**Powered welding rollers for small fabrication shops**

**Who and why**
- Shops that weld ring seams on pipes, drums and tanks now turn the work by hand, and the seams come out uneven.
- They need a turning roller set: it carries the work, turns it slowly under a fixed torch, and includes controls and a torch holder.

**Work**
- Up to 900 kg at any diameter, its weight even along its length
- Diameter 30 to 1,200 mm, length 1 to 6 m
- Surface speed 100 to 1,400 mm/min, stepless, both ways
- At least 500 N of pull at the surface, for work that is out of balance
- No marks on stainless steel; work up to 60 °C where it is carried

**Operation**
- Hands-free start and stop, and runs that end after a set time
- Starts the shop's welding source through a volt-free contact; can also turn without the arc

**Torch**
- Barrel 18 to 30 mm, 1.2 kg; its hose may pull 40 N sideways
- Height adjustable by 400 mm, reach by 90 mm, any tilt
- Welds at the top of the work

**Space and handling**
- Floor taken under the work at most 350 × 700 mm at each place where it rests; top of the rollers no higher than 420 mm, for low cranes
- No unit above 50 kg, so that two people can carry it

**Surroundings and standards**
- Indoors, with spatter and grinding dust
- 220 V single phase, detachable lead to IEC 60320 C14
- Conducted emissions to EN 55011, class A
- Hands kept out of the running drive's nips

**Business**
- 1,000 sets a year
- Works cost at most €900 a set

---

**What the cradle has to carry**

I rate the set at a round 1,000 kg, which covers the 900 kg asked for. That is 4,905 N on each of two supports. Work between 1 and 6 m long rules out a common frame, so I make two separate stands, one driven and one idling, each with two wheels.

The worst wheel load comes from thin work, because it wedges the wheels apart. With 250 mm wheels 260 mm apart, a 30 mm journal sits at an angle whose sine is 130/140, and each wheel carries 4,905 / (2 × 0.371) = 6.6 kN. Large work has the opposite trouble. At 1,200 mm the same wheels hold it only 10° to either side of the vertical, and a sideways push of 0.18 of its weight lifts it out.

One fixed spacing can't serve both. Wheels 354 mm apart hold 1,200 mm work at 14°, so that it takes a quarter of its weight to lift it, but their tyres leave a gap of 104 mm, through which thin pipe falls. I therefore give each axle two places: inner holes at ±130 mm and outer holes at ±177 mm. The inner gap is 10 mm. In the outer holes the work hangs lower, so the side plates get a saddle 39 mm deep, which 350 mm work clears by 8 mm, or 6 at full load. Anything smaller stays on the inner pair.

**One wheel that drives two**

I could drive a roller through its axle. The 500 N pull would then need 500 × 0.125 = 62.5 N m, and a size 040 worm box gives 50. It would also need a chain to the second roller. Instead, a knurled steel wheel of 130 mm presses up against both tyres from below. It needs 500 × 0.065 = 32.5 N m, drives both wheels, and leaves all four rollers alike on plain, still axles. The €900 aim settles it: one gear motor, and no chain or driven axles.

The drive must survive a change of holes. Both pairs lie on one arc of 189.2 mm about the friction wheel, 116 mm above the floor. That is 0.8 mm less than the two radii together, so the tyres are squeezed equally in either place.

For 1,400 mm/min the friction wheel must turn at 3.4 rpm. An 1,800 rpm motor through 7.5:1 and 60:1 gives 4 rpm, or π × 130 × 4 = 1,634 mm/min. A 10:1 gearhead would give 1,225, which is too slow. The worm box also turns the motor parallel to the row of wheels. An in-line unit of the same lengths would end 346 mm behind the wheels' plane, with axle heads 47 mm in front of it: 393 mm against the 350 allowed. The driven base is 315 mm wide.

The gear unit stands on a 12.7 mm plate between nuts on four M12 studs. Raising the nuts sets the pressure, which I estimate at 1.1 to 2 kN a tyre. A sprung cradle would follow wear, but it adds pivots and springs, and the cost aim speaks against it. I accept resetting.

The friction wheel overhangs its bearing. With 1.4 kN at each tyre in the inner holes it is pushed down by 2 × 1.4 × 0.727 = 2.0 kN, 68 mm from the hollow shaft: 138 N m. On the 18 mm seat alone that is 241 MPa, reversed every turn. So the shaft is quenched and tempered 42CrMo4 with a 4 mm fillet, and an M10 draw screw pulls a 30 mm collar and ring against the hollow shaft to share the bending. How much they take depends on the screw's preload, so fatigue at the fillet and keyway is still to be worked out before release.

**Wheels and side plates**

Bare steel rollers would mark stainless, so each wheel has a 14 mm polyurethane tyre, cast onto a ribbed grey iron core. Sand casting suits 4,000 cores a year; it asks for draft, rounded ribs and a parting line in the web. The tread is turned true to the bearing seats.

Two sealed 6006 bearings sit in each hub. The friction wheel's push raises the worst wheel load to about 7.2 kN, or 3.6 kN a bearing. On the 25 mm axle the lever from bearing to side plate is 16.4 mm: 59 N m and 38 MPa, which is easy for C45 with its yield of about 300 MPa. Spacers stay in the wheel when the axle is drawn, so a wheel moves to other holes in one piece.

Each side plate is one piece of 6.35 mm S235, laser cut, with both ends bent outward by 30 mm. Welded ribs would stiffen it too, but they cost seams and distortion. Tenons place the plates in slots of the 7.94 mm base, and each pair is reamed together after bending.

**Controls away from the work**

The controls sit in a separate folded steel box. A chopper feeds the DC motor and limits it to 0.54 A. A pedal leaves both hands free, and a 48 mm panel timer ends automatic runs. The welder's contact closes with the signal that runs the motor, and a toggle in the back disables it for a dry run. The C14 inlet carries its own filter, so that no unfiltered lead runs through the box.

**Holding the torch still**

A 40 N hose pull at full height bends the column over 523 mm. A solid 25 mm bar gives by 40 × 523³ / (3 × 205,000 × 19,175) = 0.5 mm. With the torch 250 mm out from the column, the pull also twists the bar, which adds 40 × 250² × 523 / (79,000 × 38,350) = 0.4 mm at the torch. Whether a seam bears the 0.9 mm is to be tried by welding. Rack and pinion set height and reach; hand screws and a lever lock them. The slides, clamp and jaws have bosses, lugs and bores in several directions. At this volume I investment-cast them in A356 and machine only the seats, holes and slits; milling them from solid would waste most of the bar.

**Putting it together**

Weld side plates and pads to the bases, ream each pair's axle holes in one pass, then coat the frames. Build the wheels with their bearings. Join motor, worm box, shaft and plate on the bench, with the draw screw at 50 N m, and lower them onto the studs. The friction wheel goes on through the outer side plate's arch. Fit wheels and axles, set the pressure, lock the top nuts and fit both guards. Box, pedal and torch stand are built separately and plugged in or bolted down.

**Check against the brief**

- Load: met by calculation for the axles. Side plates, welds, wheel cores and bearings are to be proof-loaded, and the 2.0 kN that overhangs the worm box is to be confirmed with its supplier. A heavy load standing on a thin journal may dent the tyres, and 1 mm of give at each already raises the 6.6 kN to 6.9; to be tested.
- Diameter: missed in part. Work of 30 to 1,200 mm fits the wheels, but the cradle is too shallow at the top end. Each stand must get a catch roller beyond either wheel, just clear of the work, so that a drum can't climb out; its bracket is to be worked out within the 700 mm. Both stands are anchored through their bases: the drum's middle is 886 mm up and the base reaches 240 mm out, so a push of about 240 / 886 = 0.27 of its weight tips a loose one.
- Length: met; the stands are free of each other, and the floor gets anchors for each spacing in use.
- Speed: met at the top, 1,634 mm/min both ways. At 100 the motor turns at only 110 rpm; steadiness there is to be tested.
- Pull: the gearbox allows 50 / 0.065 = 769 N. At 500 N the knurl needs a friction of 250 / 1,100 = 0.23; to be tested. The rigid mount doesn't follow wear, so it must be reset after about 0.3 mm. The 1,100 N is as freshly set; the friction needed at that wear, with rolling resistance, is to be worked out.
- Marking and 60 °C: to be tested.
- Hands-free, timed and dry running, welder contact: pedal, timer, toggle and welder socket are wired, but the relay board is drawn without its parts; its circuit, with the volt-free contact, is to be worked out and tested.
- Torch barrel: met; 30 mm opens the jaws by 19.5 of 27 mm. Height travel is 456 mm: met. The stem leaves its clamp on the side away from the column; on the near side a level torch would point at the column's slide, and the stem would meet that slide at 40° of swing. Tilt: met. The stem turns all round, and a level torch lies at least 67 mm from the arm's axis, clear of the reach knob, which ends at 39 mm. Reach: met, 38.7 + 74 = 113 mm, free up to 70° of swing toward the column. The torch sits up to 120 mm beside the swivel and 167 mm before it, a lever of √(120² + 167²) = 206 mm.
- Torch weight and hose pull: with the stem on that side the swivel must hold 40 × 0.206 = 8 N m; it and the other locks are to be tested. The stand is anchored through its plate.
- Welding at the top: missed above about 150 mm diameter. The arm rises to 586 mm. A plinth would lift it, but the torch reaches only about 250 mm out from the column, so large work needs a separate boom. That boom must come with the set; its stiffness under the hose pull and its cost are to be worked out.
- Floor space: met without the catch rollers, 315 × 604 mm at worst, with the wheels outside. That leaves them (700 − 604) / 2 = 48 mm at either end. Roller top: met, 379 mm.
- Unit mass: the driven stand is estimated at 45 kg without its catch rollers and end covers; to be weighed with them.
- Dust: the bearings are sealed, but the box has open louvres, and grinding dust conducts. They need filter mats, which aren't in the model yet; to be tested with them, also for heat.
- Supply: met, 220 V through a C14 inlet, 2.7 A at most on its 4 A fuse. Emissions: to be tested.
- Nips: missed in part. Guards cover both sides of the drive, but a hand can still reach in from the ends between the side plates, and the rollers are open. Covers must close the ends and leave only the treads under the work bare; their shape, which has to clear the catch rollers and the wheels in either pair of holes, is to be worked out. A flat red button would spring back when let go, so the stop on the panel is a latching mushroom head of 29 mm, and the box must stand within the welder's reach. Its 1.2 m motor cable is too short for seams far from the driven stand and must be lengthened. The head must stop the motor, and the arc with it; to be tested.
- Cost: not costed; this must be done before release, with catch rollers, covers and boom. The shared friction wheel, bent side plates and rigid mount serve it.

**Before a drum turns on these rollers**

The model that follows doesn't have the catch rollers, the end covers, the boom, the filter mats and the longer motor cable yet. All five hold up its release. The driven stand has 50 − 45 = 5 kg to spare for its catch rollers and covers.

design.py (build123d, millimetres) builds the pieces and their assembly, and ends with product, the parts list, where each made piece names the folder of its shop programs. Its other words: bodies: what moves as one, the first standing still; joins: how the copies of a body hold; joints: a tree, each at 0 in the pose drawn; after: joints that move first; stops: copies that meet at the end of a range; couples: gears, screws, belts and cables; followers: pushed along until they touch; springs: their two ends; cables: drawn only; order: each copy with the way it comes from, and how far; show: about six seconds of the product at work; along: threaded on before the wire is fixed; carries: the load of its use; yearly: how many are made in a year; spec: the ratings, loads, sizes and flows of such a product; turn: leaves its place by turning; drives: what moves each axis; tools: tool points with their payload; unit: two parts of one bought reducer or screw; harnesses: wires and cables with their ends, holds and runs, cut to length. Part 1 of 5:

FILE: design.py
"""Welding turning roller set for 1000 kg: idler stand, driven stand, control box, pedal and torch stand."""

from math import acos, copysign, cos, pi, radians, sin, sqrt, tan

from build123d import *


# Stock and fits
BASE_T = 7.94
UPRIGHT_T = 6.35
HEAVY_T = 12.7
SHEET_T = 1.21
SHEET_R = 1.2  # inside bend radius
SHEET_BEND = SHEET_T + SHEET_R
PLATE_R = 1  # corners of cut plates
EDGE_BREAK = 0.3  # on cut edges that a hand meets, before coating
RUNNING_PLAY = 0.1  # inside bought units
BORE_EDGE = 0.5
CENTRE_HOLE_D = 4
DOWEL_PRESS = 0.02  # reamed under size
CLEAR = {2: 2.4, 3: 3.4, 4: 4.5, 5: 5.5, 6: 6.6, 8: 9, 12: 13.5}  # clearance holes, ISO 273
PITCH = {2: 0.4, 3: 0.5, 4: 0.7, 5: 0.8, 6: 1, 8: 1.25, 10: 1.5, 12: 1.75, 22: 2.5}

# Places on the floor; the stands share one axis
STAND_GAP = 630
BOX_AT = (214, -228)
PEDAL_AT = (350, -183)
TORCH_AT = (305, 227)
TORCH_TURN = 6  # degrees
CORD_L = 1200  # the motor and pedal cables lie round the torch stand

# Bases
BASE_L = 480
IDLER_W = 160
DRIVE_LEFT = -208  # from the wheels' plane
DRIVE_RIGHT = 107
PAD_L = 50
NARROW_PAD_W = 25
DECK = 2 * BASE_T  # top of the base
ANCHOR_D = 10
ANCHOR_EDGE = 25
IDLER_ANCHORS = [(0, s * (BASE_L / 2 - ANCHOR_EDGE)) for s in (-1, 1)]
DRIVE_ANCHORS = [(x, y) for x in (DRIVE_LEFT + ANCHOR_EDGE, DRIVE_RIGHT - ANCHOR_EDGE) for _, y in IDLER_ANCHORS]

# Uprights and their welds
UPRIGHT_GAP = 63.5
UPRIGHT_OUT = UPRIGHT_GAP / 2 + UPRIGHT_T
UPRIGHT_L = 420
UPRIGHT_H = 265
UPRIGHT_R = 7.6  # inside bend radius
UPRIGHT_K = 0.43  # the bend's neutral layer
FLANGE_W = 30
FLANGE_H = 234
CREST_L = 350  # over the two flat crests
SADDLE_L = 240
SADDLE_DEPTH = 39
SADDLE_R = SADDLE_L**2 / (8 * SADDLE_DEPTH) + SADDLE_DEPTH / 2
ARCH_W = 140
ARCH_H = 166
WELD_LEG = 5
WELD_BULGE = 0.6
WELD_RETURN = 45  # degrees round the outside of the bend
TACK_Y = (92, 185)  # between the uprights
TACK_L = 12
TACKS = [s * y for s in (-1, 1) for y in TACK_Y]
TENON_L = 16  # under each tack, in a slot of the base
TENON_H = 6
TENON_PLAY = 0.2
TENON_RELIEF_D = 2

# Wheels
WHEEL_D = 250
WHEEL_W = 50
TYRE_FACE_W = 47
TYRE_EDGE = 3.5
CORE_D = 222
RIM_T = 4
WEB_T = 7
HUB_D = 65
RIBS = 5
RIB_T = 5
RIB_DROP = 3.5  # below the wheel's face
RIB_EDGE = 2
RIB_TURNS = (87, 115, 119, 98)
CAST_DRAFT = 2.5  # degrees
CAST_R = 3

# Bearings 6006 and their spacers, which stay in the wheel when its axle is drawn
BEARING_BORE = 30
BEARING_D = 55
BEARING_W = 13
RACE_D = 38
HUB_SEAT_D = BEARING_D - 0.025  # N7
HUB_SHOULDER_D = 49
SPACER_D = 36
SPACER_BORE = BEARING_BORE + 0.3
SPACER_SHANK_D = BEARING_BORE - 0.02
SPACER_SHANK_L = BEARING_W + 5
SPACER_LEAD_IN = 1
INNER_SPACER_L = WHEEL_W - 2 * BEARING_W
STACK_PLAY = 1  # between the welded uprights, until the axle nut draws them in
OUTER_SPACER_L = (UPRIGHT_GAP - STACK_PLAY - WHEEL_W) / 2

# Axles
AXLE_D = 25
AXLE_PLAY = 0.02
AXLE_L = 102
AXLE_HEAD_D = 29
AXLE_HEAD_H = 9
AXLE_M = 22
AXLE_THREAD_L = 27
AXLE_RELIEF_D = 18.4  # DIN 76
AXLE_RELIEF_W = 4.15
AXLE_EDGE = 0.6
AXLE_NUT_AF = 32  # across flats
AXLE_NUT_H = 19.4
AXLE_NUT_LEAD_IN = 1
AXLE_NUT_TURN = 10
AXLE_WASHER_D = 39
AXLE_WASHER_T = 3

# Friction wheel
DRIVE_Z = 116
FRICTION_D = 130
FRICTION_W = 50
FRICTION_RIM_T = 8
FRICTION_HUB_D = 50
FRICTION_RECESS = 8
FRICTION_EDGE = 1
FRICTION_FILLET = 1.5
TYRE_SQUEEZE = 0.8  # 0.65 to 0.85 as set: 1.1 to 2 kN at each tyre of 90 Shore A

# Both pairs of axle holes lie on one arc about the friction wheel: the inner pair takes work from 25 mm, the outer from 350,
# which clears the saddles by 6 at full load
INNER_Y = 130
OUTER_Y = 177
AXLE_ARC = (WHEEL_D + FRICTION_D) / 2 - TYRE_SQUEEZE
INNER_Z = DRIVE_Z + sqrt(AXLE_ARC**2 - INNER_Y**2)
OUTER_Z = DRIVE_Z + sqrt(AXLE_ARC**2 - OUTER_Y**2)
AXLE_HOLES = [(s * y, z - DECK) for s in (-1, 1) for y, z in ((INNER_Y, INNER_Z), (OUTER_Y, OUTER_Z))]

# Worm box 040
GEAR_X = -107  # middle of the worm box from the wheels' plane
WORM_RATIO = 60
WORM_CENTRES = 40  # from the output to the worm
WORM_AXIS_H = 50
WORM_BOX_L = 100
WORM_BOX_W = 71
WORM_BOX_H = 121.5
WORM_FOOT_T = 6.5
WORM_FEET = [(x, y) for x in (-30, 30) for y in (-35, 35)]
WORM_SIDE = 36.5  # from the middle to a side face
WORM_SPIGOT_D = 60
WORM_SIDE_PCD = 75
WORM_BOX_M = 6
WORM_HOLE_DEPTH = 10
WORM_FOOT_HOLE = 6.5
WORM_SIDE_HOLES = [(y * WORM_SIDE_PCD / sqrt(8), WORM_AXIS_H + z * WORM_SIDE_PCD / sqrt(8)) for y in (-1, 1) for z in (-1, 1)]
WORM_BODY_W = 44
WORM_CAP_D = 42
WORM_CAP_SUNK = 3
WORM_RELIEF = 1.5  # of the end face, round its four pads
WORM_PAD = (14.5, 28)
WORM_END_HOLE_Z = 15
WORM_RIB_W = 5
WORM_EAR_D = 10
WORM_EARS = [(s * 22.5, 78) for s in (-1, 1)]
WORM_PLATE = (20, 44)  # the name plate
WORM_PLATE_Z = 43
WORM_D = 22.2
WORM_WHEEL_D = 57
WORM_WHEEL_W = 20
HOLLOW_D = 30
HOLLOW_BORE = 18
HOLLOW_L = 78
ADAPTER_Y = 70
ADAPTER_T = 10
WORM_SUNK = 3
WORM_ROOM_L = 114

# Gear motor, from the gearhead's face
HEAD_RATIO = 7.5
TOP_RPM = 1800  # at 220 V, which turns the work at 1630 mm/min
MOTOR_SQUARE = 90
MOTOR_CORNER = 8
MOTOR_DROP = 18  # from the gearhead's shaft to the motor's axis
MOTOR_PCD = 104
MOTOR_Z = WORM_AXIS_H + WORM_CENTRES - MOTOR_DROP  # above the worm box's feet
MOTOR_BOLTS = [(x * MOTOR_PCD / sqrt(8), y * MOTOR_PCD / sqrt(8)) for x in (-1, 1) for y in (-1, 1)]
GEARHEAD_L = 60
MOTOR_FLANGE_T = 10
GEARHEAD_SHAFT_D = 15
GEARHEAD_SHAFT_L = 38
GEARHEAD_KEY_W = 5
GEARHEAD_KEY_OUT = 2
GEARHEAD_KEY_AT = (-32, -12)
GEAR_ROOM_AT = 30
GEAR_ROOM_D = 76
GEAR_W = 20
OUTPUT_GEAR_D = 23
MOTOR_D = 88
MOTOR_L = 100
END_CAP_L = 30
MOTOR_START = GEARHEAD_L + MOTOR_FLANGE_T
MOTOR_END = MOTOR_START + MOTOR_L
FIELD_D = 56
ARMATURE_D = 55
ARMATURE_AT = 10
ARMATURE_L = 85
MOTOR_SHAFT_D = 12
MOTOR_COLLAR_D = 18
COMMUTATOR_D = 28
COMMUTATOR_L = 17
END_CAP_WALL = 4
TIE_BOLT_POCKET_D = 11
TIE_BOLT_POCKET = 5
TIE_BOLT_TURN = 55
BRUSH_CAP_D = 18
BRUSH_CAP_SUNK = 8
BRUSH_AT = 13
MOTOR_GLAND_AT = 105
MOTOR_GLAND_L = 14

# Drive shaft, with keys DIN 6885 A. The draw screw pulls its collar and ring against the hollow shaft, so that they bend as one.
WHEEL_SEAT_D = 20
SHAFT_COLLAR_D = 30
SHAFT_FILLET = 4  # where the overhung wheel bends it most
SHAFT_RING_L = 5
SHAFT_RING_BORE = HOLLOW_BORE + 0.2
SHAFT_PLAY = 0.02
SHAFT_COLLAR_L = -GEAR_X - HOLLOW_L / 2 - FRICTION_W / 2
DRAW_M = 10
DRAW_SCREW_L = 20
DRAW_WASHER = (10.5, 28, 4)  # DIN 6340
SHAFT_LOW = 1 - HOLLOW_L  # it stops 1 short of the draw washer
SHAFT_HIGH = SHAFT_COLLAR_L + FRICTION_W - 1  # it stops 1 short of the end washer
SHAFT_EDGE = 1
SHAFT_M = 6
SHAFT_THREAD_L = 18
KEY_W = 6
KEY_L = 32
KEY_IN_SHAFT = 3.5
KEY_IN_HUB = 2.8
BOX_KEY_AT = -34  # between the bent end and the hole for the draw screw
KEY_SEATS = ((HOLLOW_BORE, BOX_KEY_AT), (WHEEL_SEAT_D, SHAFT_COLLAR_L + FRICTION_W / 2))
END_WASHER_D = 28
END_WASHER_T = 2

# Motor plate; its studs press the friction wheel against the tyres.
# Setting: from the first touch of both tyres, the middle nuts rise five flats with the wheels in the inner holes, nine in the outer.
# Both give the same height. Shaft, worm box and base spring back 0.5 and 0.3 of this lift.
# Release, before an axle is drawn: the middle nuts go down two turns. The top nuts stay, as the stop to which the plate is raised again.
PLATE_W = 130
PLATE_L = 170
PLATE_TOP = DRIVE_Z - WORM_AXIS_H
FRONT_STUD = (29, -64)
REAR_STUD = (49, 45)  # beside the worm box, where a socket reaches it from above
STUDS = [(s * x, y) for s in (-1, 1) for x, y in (FRONT_STUD, REAR_STUD)]
STUD_M = 12
STUD_L = 80
STUD_FLOAT = 1  # to either side in its slot, so that the wheel finds both tyres

# Guard
GUARD_X = -186
GUARD_TOP = 212
GUARD_L = 288
GUARD_LIP = 14
GUARD_M = 4
GUARD_HOLE = 5.5
GUARD_SCREW_Y = (-96, 96)
GUARD_SCREW_X = GUARD_X - GUARD_LIP / 2
GUARD_SCREW_Z = GUARD_TOP + GUARD_LIP / 2

# Nip guard, over the driven stand's outer arch; its tongue reaches down between the welds
NIP_GUARD_W = 180
NIP_GUARD_H = 170
NIP_GUARD_GAP = 3  # to base and welds; no fingertip passes, ISO 13857
NIP_GUARD_Z = WELD_LEG + NIP_GUARD_GAP + NIP_GUARD_H / 2  # above the base
NIP_TONGUE_W = ARCH_W - 2 * NIP_GUARD_GAP
NIP_GUARD_EDGE = 9
NIP_SCREWS = [(u * (NIP_GUARD_W / 2 - NIP_GUARD_EDGE), NIP_GUARD_Z + v * (NIP_GUARD_H / 2 - NIP_GUARD_EDGE)) for u in (-1, 1) for v in (-1, 1)]

# Control box, from the middle of the panel's lower edge
BOX_W = 120
BOX_L = 260
BOX_H = 241
VISOR = 15  # the cover's overhang
BOX_LIP = 16
FLOOR_LIP_L = 70
SEAM = 0.3
SIDE_SCREWS = [(8, 215), (BOX_L - 8, 215), (27, 8), (BOX_L - 27, 8)]
TOP_SCREWS = [(52, 25), (52, BOX_L - 25)]
COVER_M = 4
CLINCH_HOLE = 5.4
CLINCH_BITE = 0.06
CLINCH_STUD_M = 4
CLINCH_STUD_L = 12
STANDOFF_D = 4.2
LOUVRE_L = 70
LOUVRE_W = 12
LOUVRE_H = 3.5
LOUVRE_Y = (75, BOX_L - 75)
LOUVRE_Z = 47
LOUVRE_PITCH = 18
LOUVRE_ROWS = 9

# Handle
HANDLE_L = 135
HANDLE_W = 26
HANDLE_H = 42
HANDLE_CROWN = 3
HANDLE_GAP_L = 91  # between the feet
HANDLE_GAP_LEAN = 3  # degrees; the mould's halves shut on each other at this slope
HANDLE_GAP_H = 35
HANDLE_END_H = 18
HANDLE_TOP_L = 101
HANDLE_M = 6
HANDLE_PITCH = 117
HANDLE_POCKET_W = 19.5
HANDLE_POCKET_L = 17.5
HANDLE_FLOOR = 11.5  # under the screw's washer
HEAD_WASHER = (6.4, 11, 1.6)  # ISO 7092
HANDLE_END_WALL = 2.5
HANDLE_POCKET_R = 4
HANDLE_GAP_R = 2
HANDLE_EDGE = 0.8
HANDLE_WALL = 2.5
HANDLE_DRAFT = 1  # degrees
HANDLE_BOSS_D = 11.5
HANDLE_BOSS_BORE = 8.5
HANDLE_Y = (BOX_L - VISOR) / 2
HANDLE_SCREWS = (-HANDLE_PITCH / 2, HANDLE_PITCH / 2)

# Panel
DEVICE_M = 12
PANEL_PLAY = 0.2
PANEL_NUT_H = 2.5
TOOTHED_WASHER_T = 0.5
TOOTHED_WASHER_RIM = 2.5
DEVICE_PITCH = 32
UPPER_ROW = 206
LOWER_ROW = 161
TOGGLES = {"power": (DEVICE_PITCH, UPPER_ROW), "mode": (-DEVICE_PITCH, LOWER_ROW), "direction": (DEVICE_PITCH, LOWER_ROW)}
BUTTONS = {"reset": (0, UPPER_ROW), "lock": (0, LOWER_ROW)}
LAMP_AT = (-DEVICE_PITCH, UPPER_ROW)
POT_AT = (0, 116)
TIMER_AT = (0, 43)
WELD_TOGGLE_AT = (36, 72)  # in the back: up to weld, down for a dry run

# Toggles, buttons and lamp, from the panel's face
TOGGLE_BUSH_L = 10
TOGGLE_PIVOT = 6.5
TOGGLE_TILT = 13  # degrees to either side
TOGGLE_BALL_D = 8.6
TOGGLE_LEVER_L = 21.5
TOGGLE_WASHER_D = 17.5
TOGGLE_WASHER_T = 0.8
TOGGLE_BODY = (19, 29)
TOGGLE_DEPTH = 20
TOGGLE_KEYWAY_W = 1.8  # under the bush
TOGGLE_KEYWAY_DEPTH = 0.85
POLE_PITCH = 10.5
THROW_PITCH = 9.5
SPADE_L = 8
TAB_ROOT = -SHEET_T - TOGGLE_DEPTH
BUTTON_D = 11.5
BUTTON_SEAT = 5
BUTTON_H = 12
BUTTON_STROKE = 2
STOP_M = 16  # the emergency stop, with a mushroom head
STOP_BEZEL_D = 20
STOP_HEAD_D = 29
STOP_HEAD_AT = 11
STOP_HEAD_TOP = 22
BEZEL_D = 17
BEZEL_H = 7
LAMP_D = 14
LAMP_H = 9
LENS_D = 10.6
LENS_SEAT = 6
LENS_H = 11
BUTTON_BACK = -18
LAMP_BACK = -20
LUG_L = 6
LUG_PITCH = 6

# Speed knob and its potentiometer
POT_SWEEP = 300  # degrees
POT_D = 24
POT_BACK = -14
POT_M = 9
POT_BUSH_L = 6
POT_NUT_H = 2
POT_PEG_X = 10.5  # the peg keeps it from turning
POT_PEG_D = 2.8
POT_PEG_L = 1.5
POT_LUGS_AT = (0, -15, -6)
POT_SHAFT_START = -8
POT_SHAFT_D = 6
POT_SHAFT_END = 17
POT_FLAT = 1.5
POT_SCREW_M = 3
POT_SCREW_L = 8
POT_SCREW_AT = 12
SPEED_KNOB_D = 24
SPEED_SKIRT_D = 27
SPEED_SKIRT_AT = 3
SPEED_GRIP_AT = 8
SPEED_KNOB_TOP = 21
SPEED_FLUTES = 7
SPEED_FLUTE_R = 10
SPEED_FLUTE_ROOT = 10.8
SPEED_CAP_D = 17
INDEX_W = 0.8

# Timer 48 x 48, IEC 61554, and its lid
TIMER_FRONT = 48
TIMER_BODY = 44.8
TIMER_CUTOUT = 45.3
TIMER_FACE = 9
TIMER_RECESS = 7
TIMER_DEPTH = 72
TIMER_SOCKET_W = 40
TIMER_BACK = -92
TIMER_LUGS = 8
TIMER_LUG_R = 13
TIMER_LUG_TURN = -67.5
DISPLAY = (31, 13)
DISPLAY_AT = (0, 11)
SETTER = (37, 20)
SETTER_AT = (0, -10)
DIGITS = 5
DIGIT_PITCH = 6
KEY_ROWS = 12  # between the two rows of keys
LID_W = 51
LID_H = 15
LID_WALL = 1.5
LID_SPLIT = 8
LID_SWING = 110  # degrees
KNUCKLE_D = 3.2
KNUCKLE_L = 4
KNUCKLE_X = 15
KNUCKLE_PLAY = 0.2
LID_HINGE = ((LID_W + KNUCKLE_D) / 2 + KNUCKLE_PLAY, LID_SPLIT)

# Mains inlet, IEC 60320 C14, with its filter in an earthed can
INLET_AT = (0, 101)
INLET_CUTOUT = (27.5, 32)
INLET_CUTOUT_R = 2
INLET_PITCH = 40
INLET_M = 3
INLET_FLANGE = (31, 36)
INLET_LUG_D = 10
INLET_FLANGE_T = 3
INLET_PLAY = 0.4
INLET_BACK = -24
FILTER_BACK = -62
FILTER_CAN_T = 0.4
INLET_PINS = {"L": (7, 3), "N": (-7, 3), "PE": (0, 7)}

# Round connectors in the back
MOTOR_SOCKET_AT = (0, 30)
PEDAL_SOCKET_AT = (34, 30)
WELDER_SOCKET_AT = (-34, 30)
MOTOR_SOCKET_M = 20
SIGNAL_SOCKET_M = 16
SOCKET_NECK_L = 10
SOCKET_NECK_FLAT = 0.6  # off both sides of the thread
SOCKET_BACK = -9
SOCKET_PIN_END = -13.5
PLUG_NUT_AT = 4
PLUG_L = 40
MOTOR_POLES = 3
PEDAL_POLES = 2
WELDER_POLES = 4

# Boards
BOARD_T = 1.6
BOARD_LIFT = 10
BOARD_EDGE = 5
BOARD_M = 3
BOARD_HOLE = 3.2
LEG_HOLE = 1.5
FUSE_PEG_D = 2.7
FUSE_PEG_AT = (1, 6.5)
SPEED_BOARD = (150, 110)
SPEED_BOARD_AT = (168, 173)
RELAY_BOARD = (100, 70)
RELAY_BOARD_AT = (165, 50)

# Heat sink, on the speed board
SINK_L = 70
SINK_W = 20
SINK_H = 30
SINK_X = -50
SINK_PITCH = 56
SINK_M = 3
SINK_SPINE = 5
SINK_FOOT = 7
SINK_REBATE = 3
FINS = 4
FIN_T = 1.6
FIN_PITCH = 7
SINK_FOOT_H = SINK_H - (FINS - 1) * FIN_PITCH
SINK_SCREW_X = -SINK_REBATE - SINK_FOOT / 2
SINK_SCREWS = [(SINK_X + SINK_SCREW_X, s * SINK_PITCH / 2) for s in (-1, 1)]

# Transistor and diode, TO-247
TRANSISTOR_Y = -12
DIODE_Y = 12
TAB_HOLE_Z = 19
TAB_PAD_T = 0.3
TAB_W = 15.9
TAB_H = 20.8
TAB_T = 5
TAB_TOP = 6.2
LEG_PITCH = 5.45
LEG_OUT = 2.4
LEG_X = SINK_X + TAB_PAD_T + LEG_OUT
TRANSISTOR_LEGS = (-LEG_PITCH, 0, LEG_PITCH)
DIODE_LEGS = (-LEG_PITCH, LEG_PITCH)

# Transformer, earth studs and tie mounts
TRANSFORMER_AT = (-22, 178)
TRANSFORMER_PITCH = 62
TRANSFORMER_FOOT_T = 1
BOBBIN_TOP = 34
LEAD_X = 18
TRANSFORMER_STUDS = [(TRANSFORMER_AT[0], TRANSFORMER_AT[1] + s * TRANSFORMER_PITCH / 2) for s in (-1, 1)]
EARTH_X = -34
EARTH_Z = (140, 75, 200)  # for inlet, motor and cover
RING_T = 0.8  # ring terminals
COVER_STUD_AT = (232, 170)
TIE_AT = [(170, 105, 0), (105, 105, 0), (70, 124, -90), (55, 88, 0)]  # on the right wall: y, z, turn
TIE_MOUNT_H = 4.5

# Pedal, from its middle on the floor
PEDAL_W = 67
PEDAL_L = 100
PEDAL_H = 24
PEDAL_SKIRT = 9
PEDAL_BASE_W = 63.6
PEDAL_FRONT = -45
PEDAL_BACK = 47
PEDAL_WALL_Z = 17
FOOT_D = 12
FOOT_H = 3
PEDAL_FEET = [(x, y) for x in (-23, 23) for y in (-36, 38)]
TREAD = 61
TREAD_T = 2.5
TREAD_R = 1.5
TREAD_GROOVES = 27
TREAD_PITCH = 2.2
GROOVE_W = 1.2
GROOVE_DEPTH = 0.5

# The pedal's pin, with clips DIN 6799, and its spring
PEDAL_PIVOT = (36, 17)
PEDAL_PIN_D = 3
PEDAL_PIN_HOLE = 3.2
PEDAL_SWING = 4.1  # degrees
BASE_EAR_H = 4.5  # above the pivot
BASE_EAR_L = 5
TREADLE_EAR_H = 7  # below the pivot
TREADLE_EAR_L = 10
PIN_GROOVE_AT = PEDAL_W / 2 + 0.35
PIN_GROOVE_D = 2.3
PIN_GROOVE_W = 0.7
CLIP_D = 6
CLIP_T = 0.6
PEDAL_PIN_END = PIN_GROOVE_AT + 2
PEDAL_PIN_EDGE = 0.3
PEDAL_SPRING_Y = -28
PEDAL_SPRING_D = 6.4
PEDAL_SPRING_WIRE = 0.8
PEDAL_SPRING_FREE = 24
PEDAL_SPRING_COILS = 9
SPRING_PEG_L = 6
PEDAL_FLOOR = FOOT_H + SHEET_T
PEDAL_ROOM = PEDAL_H - SHEET_T - PEDAL_FLOOR

# The pedal's switch and cable
SWITCH_L = 20
SWITCH_W = 6.4
SWITCH_BELOW = 2.5
SWITCH_ABOVE = 7
SWITCH_Z = 11.5
SWITCH_SETTING = 0.8  # up or down in the slots
SWITCH_M = 2
SWITCH_HOLES = (-4.75, 4.75)
SWITCH_LUG_PITCH = 8
BLADE_HINGE = (7.5, 6)
BLADE_PIN_D = 1.2
BLADE_RISE = 1.5
BLADE_L = 17.3
BLADE_W = 3.6
BLADE_T = 0.3
BLADE_SWING = 12.5  # degrees
BRACKET_L = 18
BRACKET_EDGE = 4
BRACKET_STUD_X = 12
BRACKET_STUD_L = 8
BRACKET_M = 3
BRACKET_STUDS = [(BRACKET_STUD_X, y) for y in SWITCH_HOLES]
PEDAL_CABLE_Z = 12
PEDAL_CABLE_D = 3.8
CORD_BUSH_HOLE = 8
CORD_BUSH_FLATS = 7.3
CORD_BUSH_D = 11
CORD_BUSH_HEAD = 4.8
CORD_BUSH_L = 12
CORD_BUSH_NECK = 1.7

# Torch stand, from the column's axis
STAND_PLATE = 200
STAND_PLATE_R = 10
STAND_ANCHORS = [(u * (STAND_PLATE / 2 - ANCHOR_EDGE), v * (STAND_PLATE / 2 - ANCHOR_EDGE)) for u in (-1, 1) for v in (-1, 1)]
SOCKET_D = 40
SOCKET_H = 50
SOCKET_FLANGE_D = 70
SOCKET_FLANGE_T = 8
SOCKET_FILLET = 1.2
SOCKET_LEAD_IN = 1
SOCKET_BOLT_M = 6
SOCKET_BOLTS = [(x, y) for x in (-19.5, 19.5) for y in (-19.5, 19.5)]
SOCKET_SCREW_M = 8
SOCKET_SCREW_L = 8
SOCKET_SCREW_Z = (20, 40)

# Column, a solid bar, and arm, a tube
COLUMN_D = 25
ARM_D = 22
TUBE_WALL = 4
TUBE_PLAY = 0.06
TUBE_EDGE = 0.3
ARM_BORE = ARM_D - 2 * TUBE_WALL
COLUMN_TOP = 597
COLUMN_CHAMFER = 1.5
ARM_Z = 490
ARM_X = -76
ARM_FAR = 87
ARM_NEAR = -73

# Racks and pinions
MODULE = 1
PINION_TEETH = 10
PINION_SHIFT = 0.4
PRESSURE_ANGLE = 20
BACKLASH = 0.1
RACK_W = 7
RACK_H = 4.5
RACK_SUNK = 1
RACK_GROOVE = RACK_W + 0.1
RACK_LAND = 8  # toothless, at each end
RACK_M = 3
RACK_THREAD_L = 6
COLUMN_SEAT = COLUMN_D / 2 - RACK_SUNK
ARM_SEAT = ARM_D / 2 - RACK_SUNK
RACK_PITCH = pi * MODULE
RACK_ROOT = RACK_H - 2.25 * MODULE
COLUMN_TEETH = (32, 116)  # above and below the pinion
ARM_TEETH = (25, 17)  # behind and before the pinion
PINION_OUT = RACK_H + MODULE * (PINION_TEETH / 2 + PINION_SHIFT - 1)  # from the back of its rack
LIFT_PINION_X = -COLUMN_SEAT - PINION_OUT
REACH_PINION_X = -ARM_SEAT - PINION_OUT
PINION_W = 6.5  # it stays free when the arm slide is drawn shut
SPINDLE_D = 6
SPINDLE_PLAY = 0.04
JOURNAL_L = 7
PINION_D = MODULE * (PINION_TEETH + 2 + 2 * PINION_SHIFT)
SPINDLE_FLAT = 0.5
SPINDLE_FLAT_L = 12
SPINDLE_EDGE = 0.4
PINION_BOSS_D = 17
BUSH_D = 13.5
BUSH_L = 12
BUSH_PRESS = 0.04
BUSH_LEAD = 0.3
BUSH_LEAD_L = 0.8
SLEEVE_SLOT = RACK_W + 0.4
BUSH_MOUTH = SLEEVE_SLOT / 2 + BUSH_L

# Investment castings
WAX_R = 0.8  # fillets
WAX_STOCK = 0.5  # on machined faces
CORE_STOCK = 1  # in bores
SLIT = 1.5

# Column slide
LIFT_TURN = -40  # the column's rack and slit against the arm
LIFT_D = 37
LIFT_L = 52
LIFT_BAND_D = 39
LIFT_BAND_L = 20
LIFT_LUG_X = 25
LIFT_LUG_W = 18
LIFT_LUG_H = 16
RACK_WAY = COLUMN_SEAT + RACK_H + 0.5
RACK_WAY_W = RACK_W + 0.2
LIFT_LOCK_M = 5
LIFT_LOCK_L = 20
LOCK_NUT_SUNK = 4
LOCK_NUT_PLAY = 0.6
EAR_X = 24.5
EAR_Y = 3
EAR_Z = 19
EAR_T = 4.5
EAR_END = 28.5
EAR_TOP = 23.5
EAR_M = 3
EARTH_TAB = (11, 16)
EARTH_TAB_AT = (1, -2)
PINION_BOSS_BACK = 18
PINION_BOSS_ROOT = -8

# Swivel, with its bolt and lever
SWIVEL_X = -40
SWIVEL_D = 35
SWIVEL_TOP = 16
SWIVEL_FACE = -5
SWIVEL_BOTTOM = -17
SWIVEL_AT = (SWIVEL_X * cos(radians(LIFT_TURN)), -SWIVEL_X * sin(radians(LIFT_TURN)))  # on the column slide
SWIVEL_WEB_W = 20
SWIVEL_EAR_W = 24
WEB_STEP = 1.5
SWIVEL_HOLE = 8.1
SWIVEL_ROOM_D = 37
SWIVEL_RECESS_D = 24
SWIVEL_RECESS = 12
SWIVEL_WASHER_D = 28
SWIVEL_WASHER_BORE = 8.4
SWIVEL_WASHER_T = 2.5
SWIVEL_HEAD_D = 11
SWIVEL_HEAD_H = 21
SWIVEL_BOLT_L = 35
SWIVEL_EDGE = 1
SWIVEL_M = 8
SWIVEL_THREAD_L = 15
TONGUE_T = 3
TONGUE_ROOT = 9
TONGUE_EDGE = 1.5
LEVER_PIVOT = 17
LEVER_D = 11
LEVER_L = 48
LEVER_BALL_D = 14
LEVER_DROOP = 10  # degrees
LEVER_PIN_D = 3
LEVER_PIN_L = 10
LEVER_HOLE = 3.1
LEVER_SLOT = TONGUE_T + 0.2
LEVER_SLOT_FLOOR = (SWIVEL_HEAD_D + LEVER_D * sin(radians(LEVER_DROOP))) / (2 * cos(radians(LEVER_DROOP)))

# Arm slide
SLEEVE_D = 32
SLEEVE_L = 58
ARM_LUG_Y = 20
ARM_LUG_D = 11
ARM_LUG_H = 21
REACH_BOSS_TOP = 13
ARM_LUGS = [(REACH_PINION_X, s * ARM_LUG_Y) for s in (-1, 1)]
REACH_LOCK_M = 4
REACH_LOCK_L = 25
REACH_LOCK_TURNS = (-75, 55)
SWIVEL_EAR_X = SWIVEL_X - ARM_X

# Tilt clamp, along the stem from the arm's axis
STEM_Y = -93
STEM_D = 28
RING_D = 33
RING_BAND_D = 35
RING_START = -21
RING_BAND_START = -9
RING_CUT = RING_BAND_START - SLIT
RING_END = 16
RING_LUG_OUT = 24
RING_LUG_D = 15
RING_LUG_W = 17
RING_LUG_TURN = 35  # degrees
TILT_LOCK_M = 6
TILT_LOCK_L = 20
TILT_LOCK_TURN = 70
SPIGOT_D = 16
SPIGOT_L = 24
SPIGOT_PRESS = 0.04
SPIGOT_SHOULDER = ARM_NEAR - STEM_Y
SPIGOT_SEAT_END = ARM_NEAR + SPIGOT_L + 1

# Torch stem and jaw, along the stem from the arm's axis
JAW_BACK = 59
JAW_FACE = 74
JAW_T = 18
JAW_HUMP = 3  # behind the vee
JAW_EAR_R = 2.5
JAW_CORNER_R = 1.2
JAW_L = 66
JAW_H = 32
JAW_VEE_W = 28
JAW_VEE_DEPTH = 7
JAW_VEE_R = 6
STEM_START = RING_START - 0.5
STEM_SHOULDER = RING_END + 0.2
STEM_COLLAR_D = JAW_H
STEM_COLLAR_L = 3
STEM_BORE = 22
JAW_BOLT_Y = (-25.5, 25.5)
JAW_BOLT_M = 10
JAW_BOLT_L = 62
JAW_THREAD_L = 44
EYE_W = 10  # square
EYE_L = 12
JAW_PIN_D = 4
JAW_PIN_X = 7
FORK_W = 10.5
FORK_DEPTH = 13
JAW_NUT_BACK = 7.5
JAW_TRAVEL = 27
JAW_HOLE = 10.5

# Knobs
LIFT_KNOB = (58, 42)  # diameter, length
REACH_KNOB = (40, 33)
KNOB_HUB_D = 15
KNOB_RIM_H = 13
KNOB_WALL = 2.5
KNOB_FLUTES = 8
KNOB_FLUTE_DEPTH = 1.2
KNOB_SEAT = 15
KNOB_BORE_L = 17
KNOB_SCREW_M = 4
KNOB_SCREW_L = 5
KNOB_SCREW_AT = 8
KNOB_START = BUSH_MOUTH + 0.6
SPINDLE_END = KNOB_START + KNOB_SEAT
JOURNAL_END = -PINION_W / 2 - JOURNAL_L

# Fasteners by thread
# ISO 4032: flats, height
NUTS = {2: (4, 1.6), 3: (5.5, 2.4), 4: (7, 3.2), 5: (8, 4.7), 6: (10, 5.2), 8: (13, 6.8), 10: (16, 8.4), 12: (18, 10.8)}
WASHERS = {4: (4.3, 9, 0.8), 6: (6.4, 12, 1.6), 12: (13, 24, 2.5)}  # ISO 7089: bore, outside, thickness
LOCK_NUT_H = {3: 4, 4: 5, 6: 7}  # with a nylon insert
SPRING_WASHERS = {2: (2.1, 4.4, 0.5), 3: (3.1, 6.2, 0.8), 6: (6.1, 11.8, 1.6), 12: (12.2, 21.1, 2.5)}  # DIN 127 B
PAN_HEADS = {2: (4, 1.6), 3: (5.6, 2.4), 4: (8, 3.1)}  # ISO 7045: diameter, height
CAP_HEADS = {6: (10, 5), 10: (16, 8)}  # ISO 4762: diameter, key
COUNTERSINK = 2.24  # ISO 10642: head by thread
WINGS = {4: (17.6, 8.6), 5: (22.5, 11), 6: (27.8, 13.6)}  # wing screws, American form: span, height

CUT, ASIDE = Mode.SUBTRACT, Mode.PRIVATE
TO_X, FROM_X, TO_Y, FROM_Y, DOWN = Rot(0, 90, 0), Rot(0, -90, 0), Rot(-90, 0, 0), Rot(90, 0, 0), Rot(180, 0, 0)


# Sketch planes and sketches


def at_x(x):
    """Drawn in y and z, extruded toward +x."""
    return Plane.YZ.offset(x)


def at_y(y):
    """Drawn in x and z, extruded toward -y."""
    return Plane.XZ.offset(-y)


def at_z(z):
    """Drawn in x and y, extruded toward +z."""
    return Plane.XY.offset(z)


def circles(plane, d, *centres):
    with BuildSketch(plane) as sketch:
        with Locations(*(centres or [(0, 0)])):
            Circle(d / 2)
    return sketch.sketch


def oblong(plane, u0, u1, v0, v1, r=0):
    with BuildSketch(plane) as sketch:
        with Locations(((u0 + u1) / 2, (v0 + v1) / 2)):
            Rectangle(abs(u1 - u0), abs(v1 - v0))
        if r:
            fillet(sketch.vertices(), r)
    return sketch.sketch


def centred(plane, w, h, r=0, at=(0, 0)):
    return oblong(plane, at[0] - w / 2, at[0] + w / 2, at[1] - h / 2, at[1] + h / 2, r)


def outline(plane, *corners):
    """A polygon; a third number rounds that corner."""
    with BuildSketch(plane) as sketch:
        Polygon(*[c[:2] for c in corners], align=None)
        for c in corners:
            if len(c) > 2:
                fillet(sketch.vertices().sort_by_distance((c[0], c[1], 0))[0], c[2])
    return sketch.sketch


def half_section(*corners):
    """Radii and heights of a piece that is round about z."""
    return outline(Plane.XZ, *corners)


def centre_hole(z, inward):
    mouth = CENTRE_HOLE_D / 2
    return half_section((0, z), (mouth, z), (0, z + inward * mouth / tan(radians(30))))


def hexagon(plane, flats, at=(0, 0), turn=0):
    with BuildSketch(plane) as sketch:
        with Locations(at):
            RegularPolygon(flats / 2, 6, major_radius=False, rotation=turn)
    return sketch.sketch


def double_d(plane, d, flats, *centres):
    """A circle with two flats, against turning."""
    with BuildSketch() as shape:
        Circle(d / 2)
        Rectangle(2 * d, flats, mode=Mode.INTERSECT)
    with BuildSketch(plane) as sketch:
        with Locations(*(centres or [(0, 0)])):
            add(shape.sketch)
    return sketch.sketch


def lug(plane, d, start, end):
    """A bar with round ends between two centres."""
    with BuildSketch(plane) as sketch:
        SlotCenterPoint(((start[0] + end[0]) / 2, (start[1] + end[1]) / 2), end, d)
    return sketch.sketch


def folded(plane, *line, t=SHEET_T, r=SHEET_R):
    """The section of a sheet with square bends; the metal lies left of the line."""
    points = [Vector(*p) for p in line]
    ways = [(b - a).normalized() for a, b in zip(points, points[1:])]
    lefts = [Vector(-w.Y, w.X) * t for w in ways]
    near, far = [line[0]], [tuple(points[0] + lefts[0])[:2]]
    for k, p in enumerate(points[1:-1]):
        turns_left = ways[k].cross(ways[k + 1]).Z > 0
        q = p + lefts[k] + lefts[k + 1]
        near.append((p.X, p.Y, r + t if turns_left else r))
        far.append((q.X, q.Y, r if turns_left else r + t))
    return outline(plane, *near, line[-1], tuple(points[-1] + lefts[-1])[:2], *far[::-1])


def board_holes(size, at=(0, 0)):
    return [(at[0] + u * (size[0] / 2 - BOARD_EDGE), at[1] + v * (size[1] / 2 - BOARD_EDGE)) for u in (-1, 1) for v in (-1, 1)]


BOARD_POSTS = board_holes(SPEED_BOARD, SPEED_BOARD_AT) + board_holes(RELAY_BOARD, RELAY_BOARD_AT)


# Shapes that several pieces share


def ring(bore, d, length):
    with BuildPart() as piece:
        extrude(circles(at_z(0), d), length)
        Hole(bore / 2)
    return piece.part


def nut(m, flats=None, height=None):
    flats, height = (flats, height) if flats else NUTS[m]
    corner = flats / sqrt(3)
    bevel = min((corner - flats / 2) * 0.6, height / 4)
    with BuildPart() as piece:
        extrude(hexagon(at_z(0), flats), height)
        revolve(half_section((m / 2, 0), (0.49 * flats, 0), (corner + 0.05, bevel), (corner + 0.05, height - bevel),
                             (0.49 * flats, height), (m / 2, height)), mode=Mode.INTERSECT)
    return piece.part


def lock_nut(m):
    flats, height = NUTS[m]
    with BuildPart() as piece:
        add(nut(m))
        revolve(half_section((m / 2, height), (0.47 * flats, height), (0.4 * flats, LOCK_NUT_H[m]), (m / 2, LOCK_NUT_H[m])))
    return piece.part


def shank(m, length):
    """The corners of a screw's half section below its head."""
    return (0, -length), (m / 2 - 0.6 * PITCH[m], -length), (m / 2, 0.6 * PITCH[m] - length), (m / 2, 0)


def pan_screw(m, length):
    d, h = PAN_HEADS[m]
    with BuildPart() as piece:
        revolve(half_section(*shank(m, length), (d / 2, 0), (d / 2, h, 0.6 * h), (0, h)))
        for w, l in ((0.22 * m, m), (m, 0.22 * m)):
            extrude(centred(at_z(h), w, l), -0.6 * h, mode=CUT)
    return piece.part


def cap_screw(m, length):
    d, key = CAP_HEADS[m]
    with BuildPart() as piece:
        revolve(half_section(*shank(m, length), (d / 2, 0), (d / 2, 0.9 * m), (0.45 * d, m), (0, m)))
        extrude(hexagon(at_z(m), key), -0.55 * m, mode=CUT)
    return piece.part


def countersunk_screw(m, length):
    """ISO 10642, from the top of its head."""
    r = COUNTERSINK * m / 2
    with BuildPart() as piece:
        revolve(half_section(*shank(m, length)[:3], (m / 2, m / 2 - r), (r, 0), (0, 0)))
        extrude(hexagon(at_z(0), 2 * m / 3), -0.4 * m, mode=CUT)
    return piece.part


def hex_bolt(length):
    """ISO 4017 M6."""
    with BuildPart() as piece:
        add(nut(6, 10, 4))
        revolve(half_section(*shank(6, length), (4, 0), (4, 4), (0, 4)))
    return piece.part


def set_screw(m, length):
    with BuildPart() as piece:
        revolve(half_section(*shank(m, length), (0, 0)))
        extrude(hexagon(at_z(0), m / 2), -0.4 * length, mode=CUT)
    return piece.part


def pin(d, length):
    with BuildPart() as piece:
        extrude(circles(at_z(0), d), length)
        chamfer(piece.edges().filter_by(GeomType.CIRCLE), d / 10)
    return piece.part


def wing_screw(m, length):
    span, height = WINGS[m]
    with BuildPart() as piece:
        revolve(half_section(*shank(m, length), (m, 0), (0.8 * m, 0.8 * m), (0, 0.8 * m)))
        for s in (-1, 1):
            wing = (0.6 * s * m, 0.1 * m), (0.54 * s * span, 0.65 * height, 0.4 * m), (0.34 * s * span, 1.1 * height, 0.4 * m), (0.5 * s * m, 0.7 * m)
            extrude(outline(at_y(0), *wing), 0.2 * m, both=True)
    return piece.part

# Stands


def tenon_slots():
    """They place both uprights on a base."""
    w, length = UPRIGHT_T + TENON_PLAY, TENON_L + TENON_PLAY
    with BuildSketch() as slots:
        with GridLocations(UPRIGHT_GAP + UPRIGHT_T, 0, 2, 1), Locations(*[(0, y) for y in TACKS]):
            Rectangle(w, length)
            with GridLocations(w - TENON_RELIEF_D / 2, length - TENON_RELIEF_D / 2, 2, 2):
                Circle(TENON_RELIEF_D / 2)
    return slots.sketch


def make_idler_base():
    with BuildPart() as base:
        extrude(centred(at_z(0), IDLER_W, BASE_L, PLATE_R), BASE_T)
        extrude(tenon_slots(), BASE_T, mode=CUT)
        with Locations(*IDLER_ANCHORS):
            Hole(ANCHOR_D / 2)
    return base.part


def make_drive_base():
    with BuildPart() as base:
        extrude(oblong(at_z(0), DRIVE_LEFT, DRIVE_RIGHT, -BASE_L / 2, BASE_L / 2, PLATE_R), BASE_T)
        extrude(tenon_slots(), BASE_T, mode=CUT)
        with Locations(*DRIVE_ANCHORS):
            Hole(ANCHOR_D / 2)
        with Locations((GEAR_X, 0)), Locations(*STUDS):
            Hole(STUD_M / 2)
        with Locations(*[(GUARD_SCREW_X, y) for y in GUARD_SCREW_Y]):
            Hole(GUARD_M / 2)
    return base.part


def make_narrow_pad():
    with BuildPart() as pad:
        extrude(centred(at_z(0), NARROW_PAD_W, PAD_L, PLATE_R), BASE_T)
    return pad.part


def make_square_pad():
    with BuildPart() as pad:
        extrude(centred(at_z(0), PAD_L, PAD_L, PLATE_R), BASE_T)
        Hole(ANCHOR_D / 2)
    return pad.part


def make_upright():
    """The face toward the wheels lies on x = 0, and both ends are bent toward +x."""
    end, bend = UPRIGHT_L / 2, UPRIGHT_R + UPRIGHT_T
    flat_end, above = end - bend, UPRIGHT_H + 10
    round_bend = pi / 2 * (UPRIGHT_R + UPRIGHT_K * UPRIGHT_T)
    drop = (UPRIGHT_H - FLANGE_H) * round_bend / (flat_end - CREST_L / 2 + round_bend)  # the shoulder's slope runs on round the bend
    with BuildPart() as upright:
        extrude(folded(at_z(0), (FLANGE_W, end), (0, end), (0, 0), t=UPRIGHT_T, r=UPRIGHT_R), UPRIGHT_H)
        extrude(outline(at_x(0), (CREST_L / 2, UPRIGHT_H), (flat_end, FLANGE_H + drop), (flat_end, UPRIGHT_H)), UPRIGHT_T, mode=CUT)
        fan = {a: Plane(Pos(bend, flat_end) * Rot(0, 0, 180 - a) * FROM_Y) for a in range(0, 91, 15)}
        loft([oblong(plane, UPRIGHT_R / 2, bend + 3, FLANGE_H + drop * (1 - a / 90), above) for a, plane in fan.items()], mode=CUT)
        extrude(oblong(at_x(bend), flat_end, end, FLANGE_H, above), FLANGE_W, mode=CUT)
        mirror(about=Plane.XZ)
        extrude(circles(at_x(0), 2 * SADDLE_R, (0, UPRIGHT_H - SADDLE_DEPTH + SADDLE_R)), UPRIGHT_T, mode=CUT)
        extrude(lug(at_x(0), ARCH_W, (0, -1), (0, ARCH_H - ARCH_W / 2)), UPRIGHT_T, mode=CUT)
        extrude(circles(at_x(0), AXLE_D, *AXLE_HOLES), UPRIGHT_T, mode=CUT)
        for y in TACKS:
            extrude(oblong(at_x(0), y - TENON_L / 2, y + TENON_L / 2, -TENON_H, 0), UPRIGHT_T)
    return upright.part


def make_guard_upright():
    with BuildPart() as upright:
        add(make_upright())
        extrude(circles(at_x(0), GUARD_M, *[(y, GUARD_SCREW_Z - DECK) for y in GUARD_SCREW_Y]), UPRIGHT_T, mode=CUT)
    return upright.part


def make_nip_upright():
    with BuildPart() as upright:
        add(make_upright())
        extrude(circles(at_x(0), GUARD_M, *NIP_SCREWS), UPRIGHT_T, mode=CUT)
    return upright.part


def weld_section(place, along):
    with BuildSketch(Plane(place, along.cross(Vector(0, 0, 1)), -along)) as section:
        with BuildLine():
            Polyline((0, WELD_LEG), (0, 0), (WELD_LEG, 0))
            SagittaArc((0, WELD_LEG), (WELD_LEG, 0), WELD_BULGE)
        make_face()
    return section.sketch


def weld_bead(*seams):
    """The filler of a fillet weld on z = 0; it lies right of its seams, turns the square corners between them and runs out at both ends."""
    with BuildPart() as bead:
        revolve(weld_section(seams[0] @ 0, seams[0] % 0), Axis(seams[0] @ 0, (0, 0, -1)), 90)
        for seam in seams:
            sweep(weld_section(seam @ 0, seam % 0), seam)
            revolve(weld_section(seam @ 1, seam % 1), Axis(seam @ 1, (0, 0, 1)), 90)
    return bead.part


def make_right_seam_weld():
    """Along the outside of an upright from the arch, and on round its flange."""
    end, bend = UPRIGHT_L / 2, UPRIGHT_R + UPRIGHT_T
    flange = end - UPRIGHT_T
    with BuildLine() as before:
        FilletPolyline((UPRIGHT_T, ARCH_W / 2 + WELD_LEG), (UPRIGHT_T, flange), (FLANGE_W, flange), radius=UPRIGHT_R)
    with BuildLine() as tip:
        Line((FLANGE_W, flange), (FLANGE_W, end))
    with BuildLine() as behind:
        Line((FLANGE_W, end), (bend, end))
        JernArc((bend, end), (-1, 0), bend, WELD_RETURN)
    return weld_bead(before.wire(), tip.wire(), behind.wire())


def make_left_seam_weld():
    right = make_right_seam_weld()
    with BuildPart() as bead:
        mirror(right, about=Plane.XZ)
    return bead.part


def make_tack_weld():
    return weld_bead(Line((0, TACK_L / 2), (0, -TACK_L / 2)))


def wheel_pocket():
    """The drafted hollow between hub and rim, above the web, round the ribs."""
    face, floor, lean = WHEEL_W / 2, WEB_T / 2, tan(radians(CAST_DRAFT))
    draft, rim, crest = (face - floor) * lean, CORE_D / 2 - RIM_T, face - RIB_DROP
    root = RIB_T / 2 + (crest - floor) * lean
    with BuildPart() as rib:
        extrude(outline(at_x(0), (-RIB_T / 2, crest, RIB_EDGE), (-root, floor), (root, floor), (RIB_T / 2, crest, RIB_EDGE)), CORE_D / 2)
    with BuildPart() as pocket:
        revolve(half_section((HUB_D / 2, face), (HUB_D / 2 + draft, floor), (rim - draft, floor), (rim, face)))
        with PolarLocations(0, RIBS):
            add(rib.part, mode=CUT)
        corners = pocket.edges().filter_by_position(Axis.Z, 0, face, (True, False))
        smooth = corners.filter_by(GeomType.LINE).filter_by_position(Axis.Z, crest - RIB_EDGE, face)
        fillet([edge for edge in corners if edge not in smooth], CAST_R)
    return pocket.part


def make_wheel_core():
    face, shoulder = WHEEL_W / 2, INNER_SPACER_L / 2
    with BuildPart() as core:
        revolve(half_section((HUB_SHOULDER_D / 2, 0), (CORE_D / 2, 0), (CORE_D / 2, face), (HUB_SEAT_D / 2 + BORE_EDGE, face),
                             (HUB_SEAT_D / 2, face - 2 * BORE_EDGE),
                             (HUB_SEAT_D / 2, shoulder), (HUB_SHOULDER_D / 2, shoulder)))  # housing seat 6006
        add(wheel_pocket(), mode=CUT)
        mirror(about=Plane.XY)
    return core.part


def make_tyre():
    with BuildPart() as tyre:
        revolve(half_section((CORE_D / 2, -WHEEL_W / 2), (WHEEL_D / 2, -TYRE_FACE_W / 2, TYRE_EDGE),
                             (WHEEL_D / 2, TYRE_FACE_W / 2, TYRE_EDGE), (CORE_D / 2, WHEEL_W / 2)))
    return tyre.part


def axle_section():
    r, head, step = (AXLE_D - AXLE_PLAY) / 2, AXLE_HEAD_D / 2, AXLE_THREAD_L - AXLE_L
    return [*shank(AXLE_M, AXLE_L)[:3], (AXLE_M / 2, step), (r - AXLE_EDGE, step), (r, step + 1), (r, 0), (head, 0),
            (head, AXLE_HEAD_H - AXLE_EDGE), (head - AXLE_EDGE, AXLE_HEAD_H), (0, AXLE_HEAD_H)]


def make_axle():
    """The head bears on z = 0; both ends keep their centre holes."""
    step = AXLE_THREAD_L - AXLE_L
    with BuildPart() as axle:
        revolve(half_section(*axle_section()))
        revolve(oblong(Plane.XZ, AXLE_RELIEF_D / 2, AXLE_M / 2, step - AXLE_RELIEF_W, step), mode=CUT)
        revolve(centre_hole(AXLE_HEAD_H, -1), mode=CUT)
        revolve(centre_hole(-AXLE_L, 1), mode=CUT)
    return axle.part


def make_axle_nut():
    with BuildPart() as piece:
        add(nut(AXLE_M, AXLE_NUT_AF, AXLE_NUT_H))
        chamfer(piece.edges().filter_by(GeomType.CIRCLE).group_by(SortBy.RADIUS)[0], AXLE_NUT_LEAD_IN)
    return piece.part


def make_inner_spacer():
    return ring(SPACER_BORE, SPACER_D, INNER_SPACER_L)


def make_outer_spacer():
    """A top hat: its shank passes through the bearing and carries the inner spacer."""
    bore, r, brim, tip = AXLE_D / 2, SPACER_SHANK_D / 2, SPACER_D / 2, -SPACER_SHANK_L
    with BuildPart() as spacer:
        revolve(half_section((bore, tip), (r - BORE_EDGE, tip), (r, tip + BORE_EDGE), (r, 0), (brim, 0), (brim, OUTER_SPACER_L), (bore, OUTER_SPACER_L)))
        chamfer(spacer.edges().filter_by(GeomType.CIRCLE).group_by(SortBy.RADIUS)[0], SPACER_LEAD_IN)
    return spacer.part


# Drive


def make_motor_plate():
    with BuildPart() as plate:
        extrude(centred(at_z(0), PLATE_W, PLATE_L, PLATE_R), HEAVY_T)
        for x, y in STUDS:
            extrude(lug(at_z(0), CLEAR[STUD_M], (x, y - STUD_FLOAT), (x, y + STUD_FLOAT)), HEAVY_T, mode=CUT)
        with Locations(*WORM_FEET):
            Hole(CLEAR[WORM_BOX_M] / 2)
    return plate.part


def make_friction_wheel():
    face, r = FRICTION_W / 2, FRICTION_D / 2  # the tread has a fine straight knurl
    floor, rim, hub, bore = face - FRICTION_RECESS, r - FRICTION_RIM_T, FRICTION_HUB_D / 2, WHEEL_SEAT_D / 2
    with BuildPart() as wheel:
        revolve(half_section((bore, 0), (r, 0), (r, face - FRICTION_EDGE), (r - FRICTION_EDGE, face), (rim, face), (rim, floor, FRICTION_FILLET),
                             (hub, floor, FRICTION_FILLET), (hub, face), (bore + BORE_EDGE, face), (bore, face - BORE_EDGE)))
        mirror(about=Plane.XY)
        extrude(oblong(at_z(0), 0, bore + KEY_IN_HUB, -KEY_W / 2, KEY_W / 2), face, both=True, mode=CUT)  # keyed hub 20, DIN 6885
    return wheel.part


def make_drive_shaft():
    """It leaves the worm box's hollow shaft at z = 0."""
    box_seat, wheel_seat, collar = (HOLLOW_BORE - SHAFT_PLAY) / 2, (WHEEL_SEAT_D - SHAFT_PLAY) / 2, SHAFT_COLLAR_D / 2
    with BuildPart() as shaft:
        revolve(half_section((0, SHAFT_LOW), (box_seat, SHAFT_LOW), (box_seat, SHAFT_RING_L, SHAFT_FILLET),  # keyed shaft 18, DIN 6885
                             (collar, SHAFT_RING_L), (collar, SHAFT_COLLAR_L),
                             (wheel_seat, SHAFT_COLLAR_L), (wheel_seat, SHAFT_HIGH), (0, SHAFT_HIGH)))
        ends = shaft.edges().filter_by(GeomType.CIRCLE).sort_by(Axis.Z)
        chamfer([ends[0], ends[-1]], SHAFT_EDGE)
        for d, z in KEY_SEATS:
            extrude(lug(at_x(d / 2 - KEY_IN_SHAFT), KEY_W, (0, z - (KEY_L - KEY_W) / 2), (0, z + (KEY_L - KEY_W) / 2)), KEY_W, mode=CUT)
        extrude(circles(at_z(SHAFT_LOW), DRAW_M), SHAFT_THREAD_L, mode=CUT)
        extrude(circles(at_z(SHAFT_HIGH), SHAFT_M), -SHAFT_THREAD_L, mode=CUT)
    return shaft.part
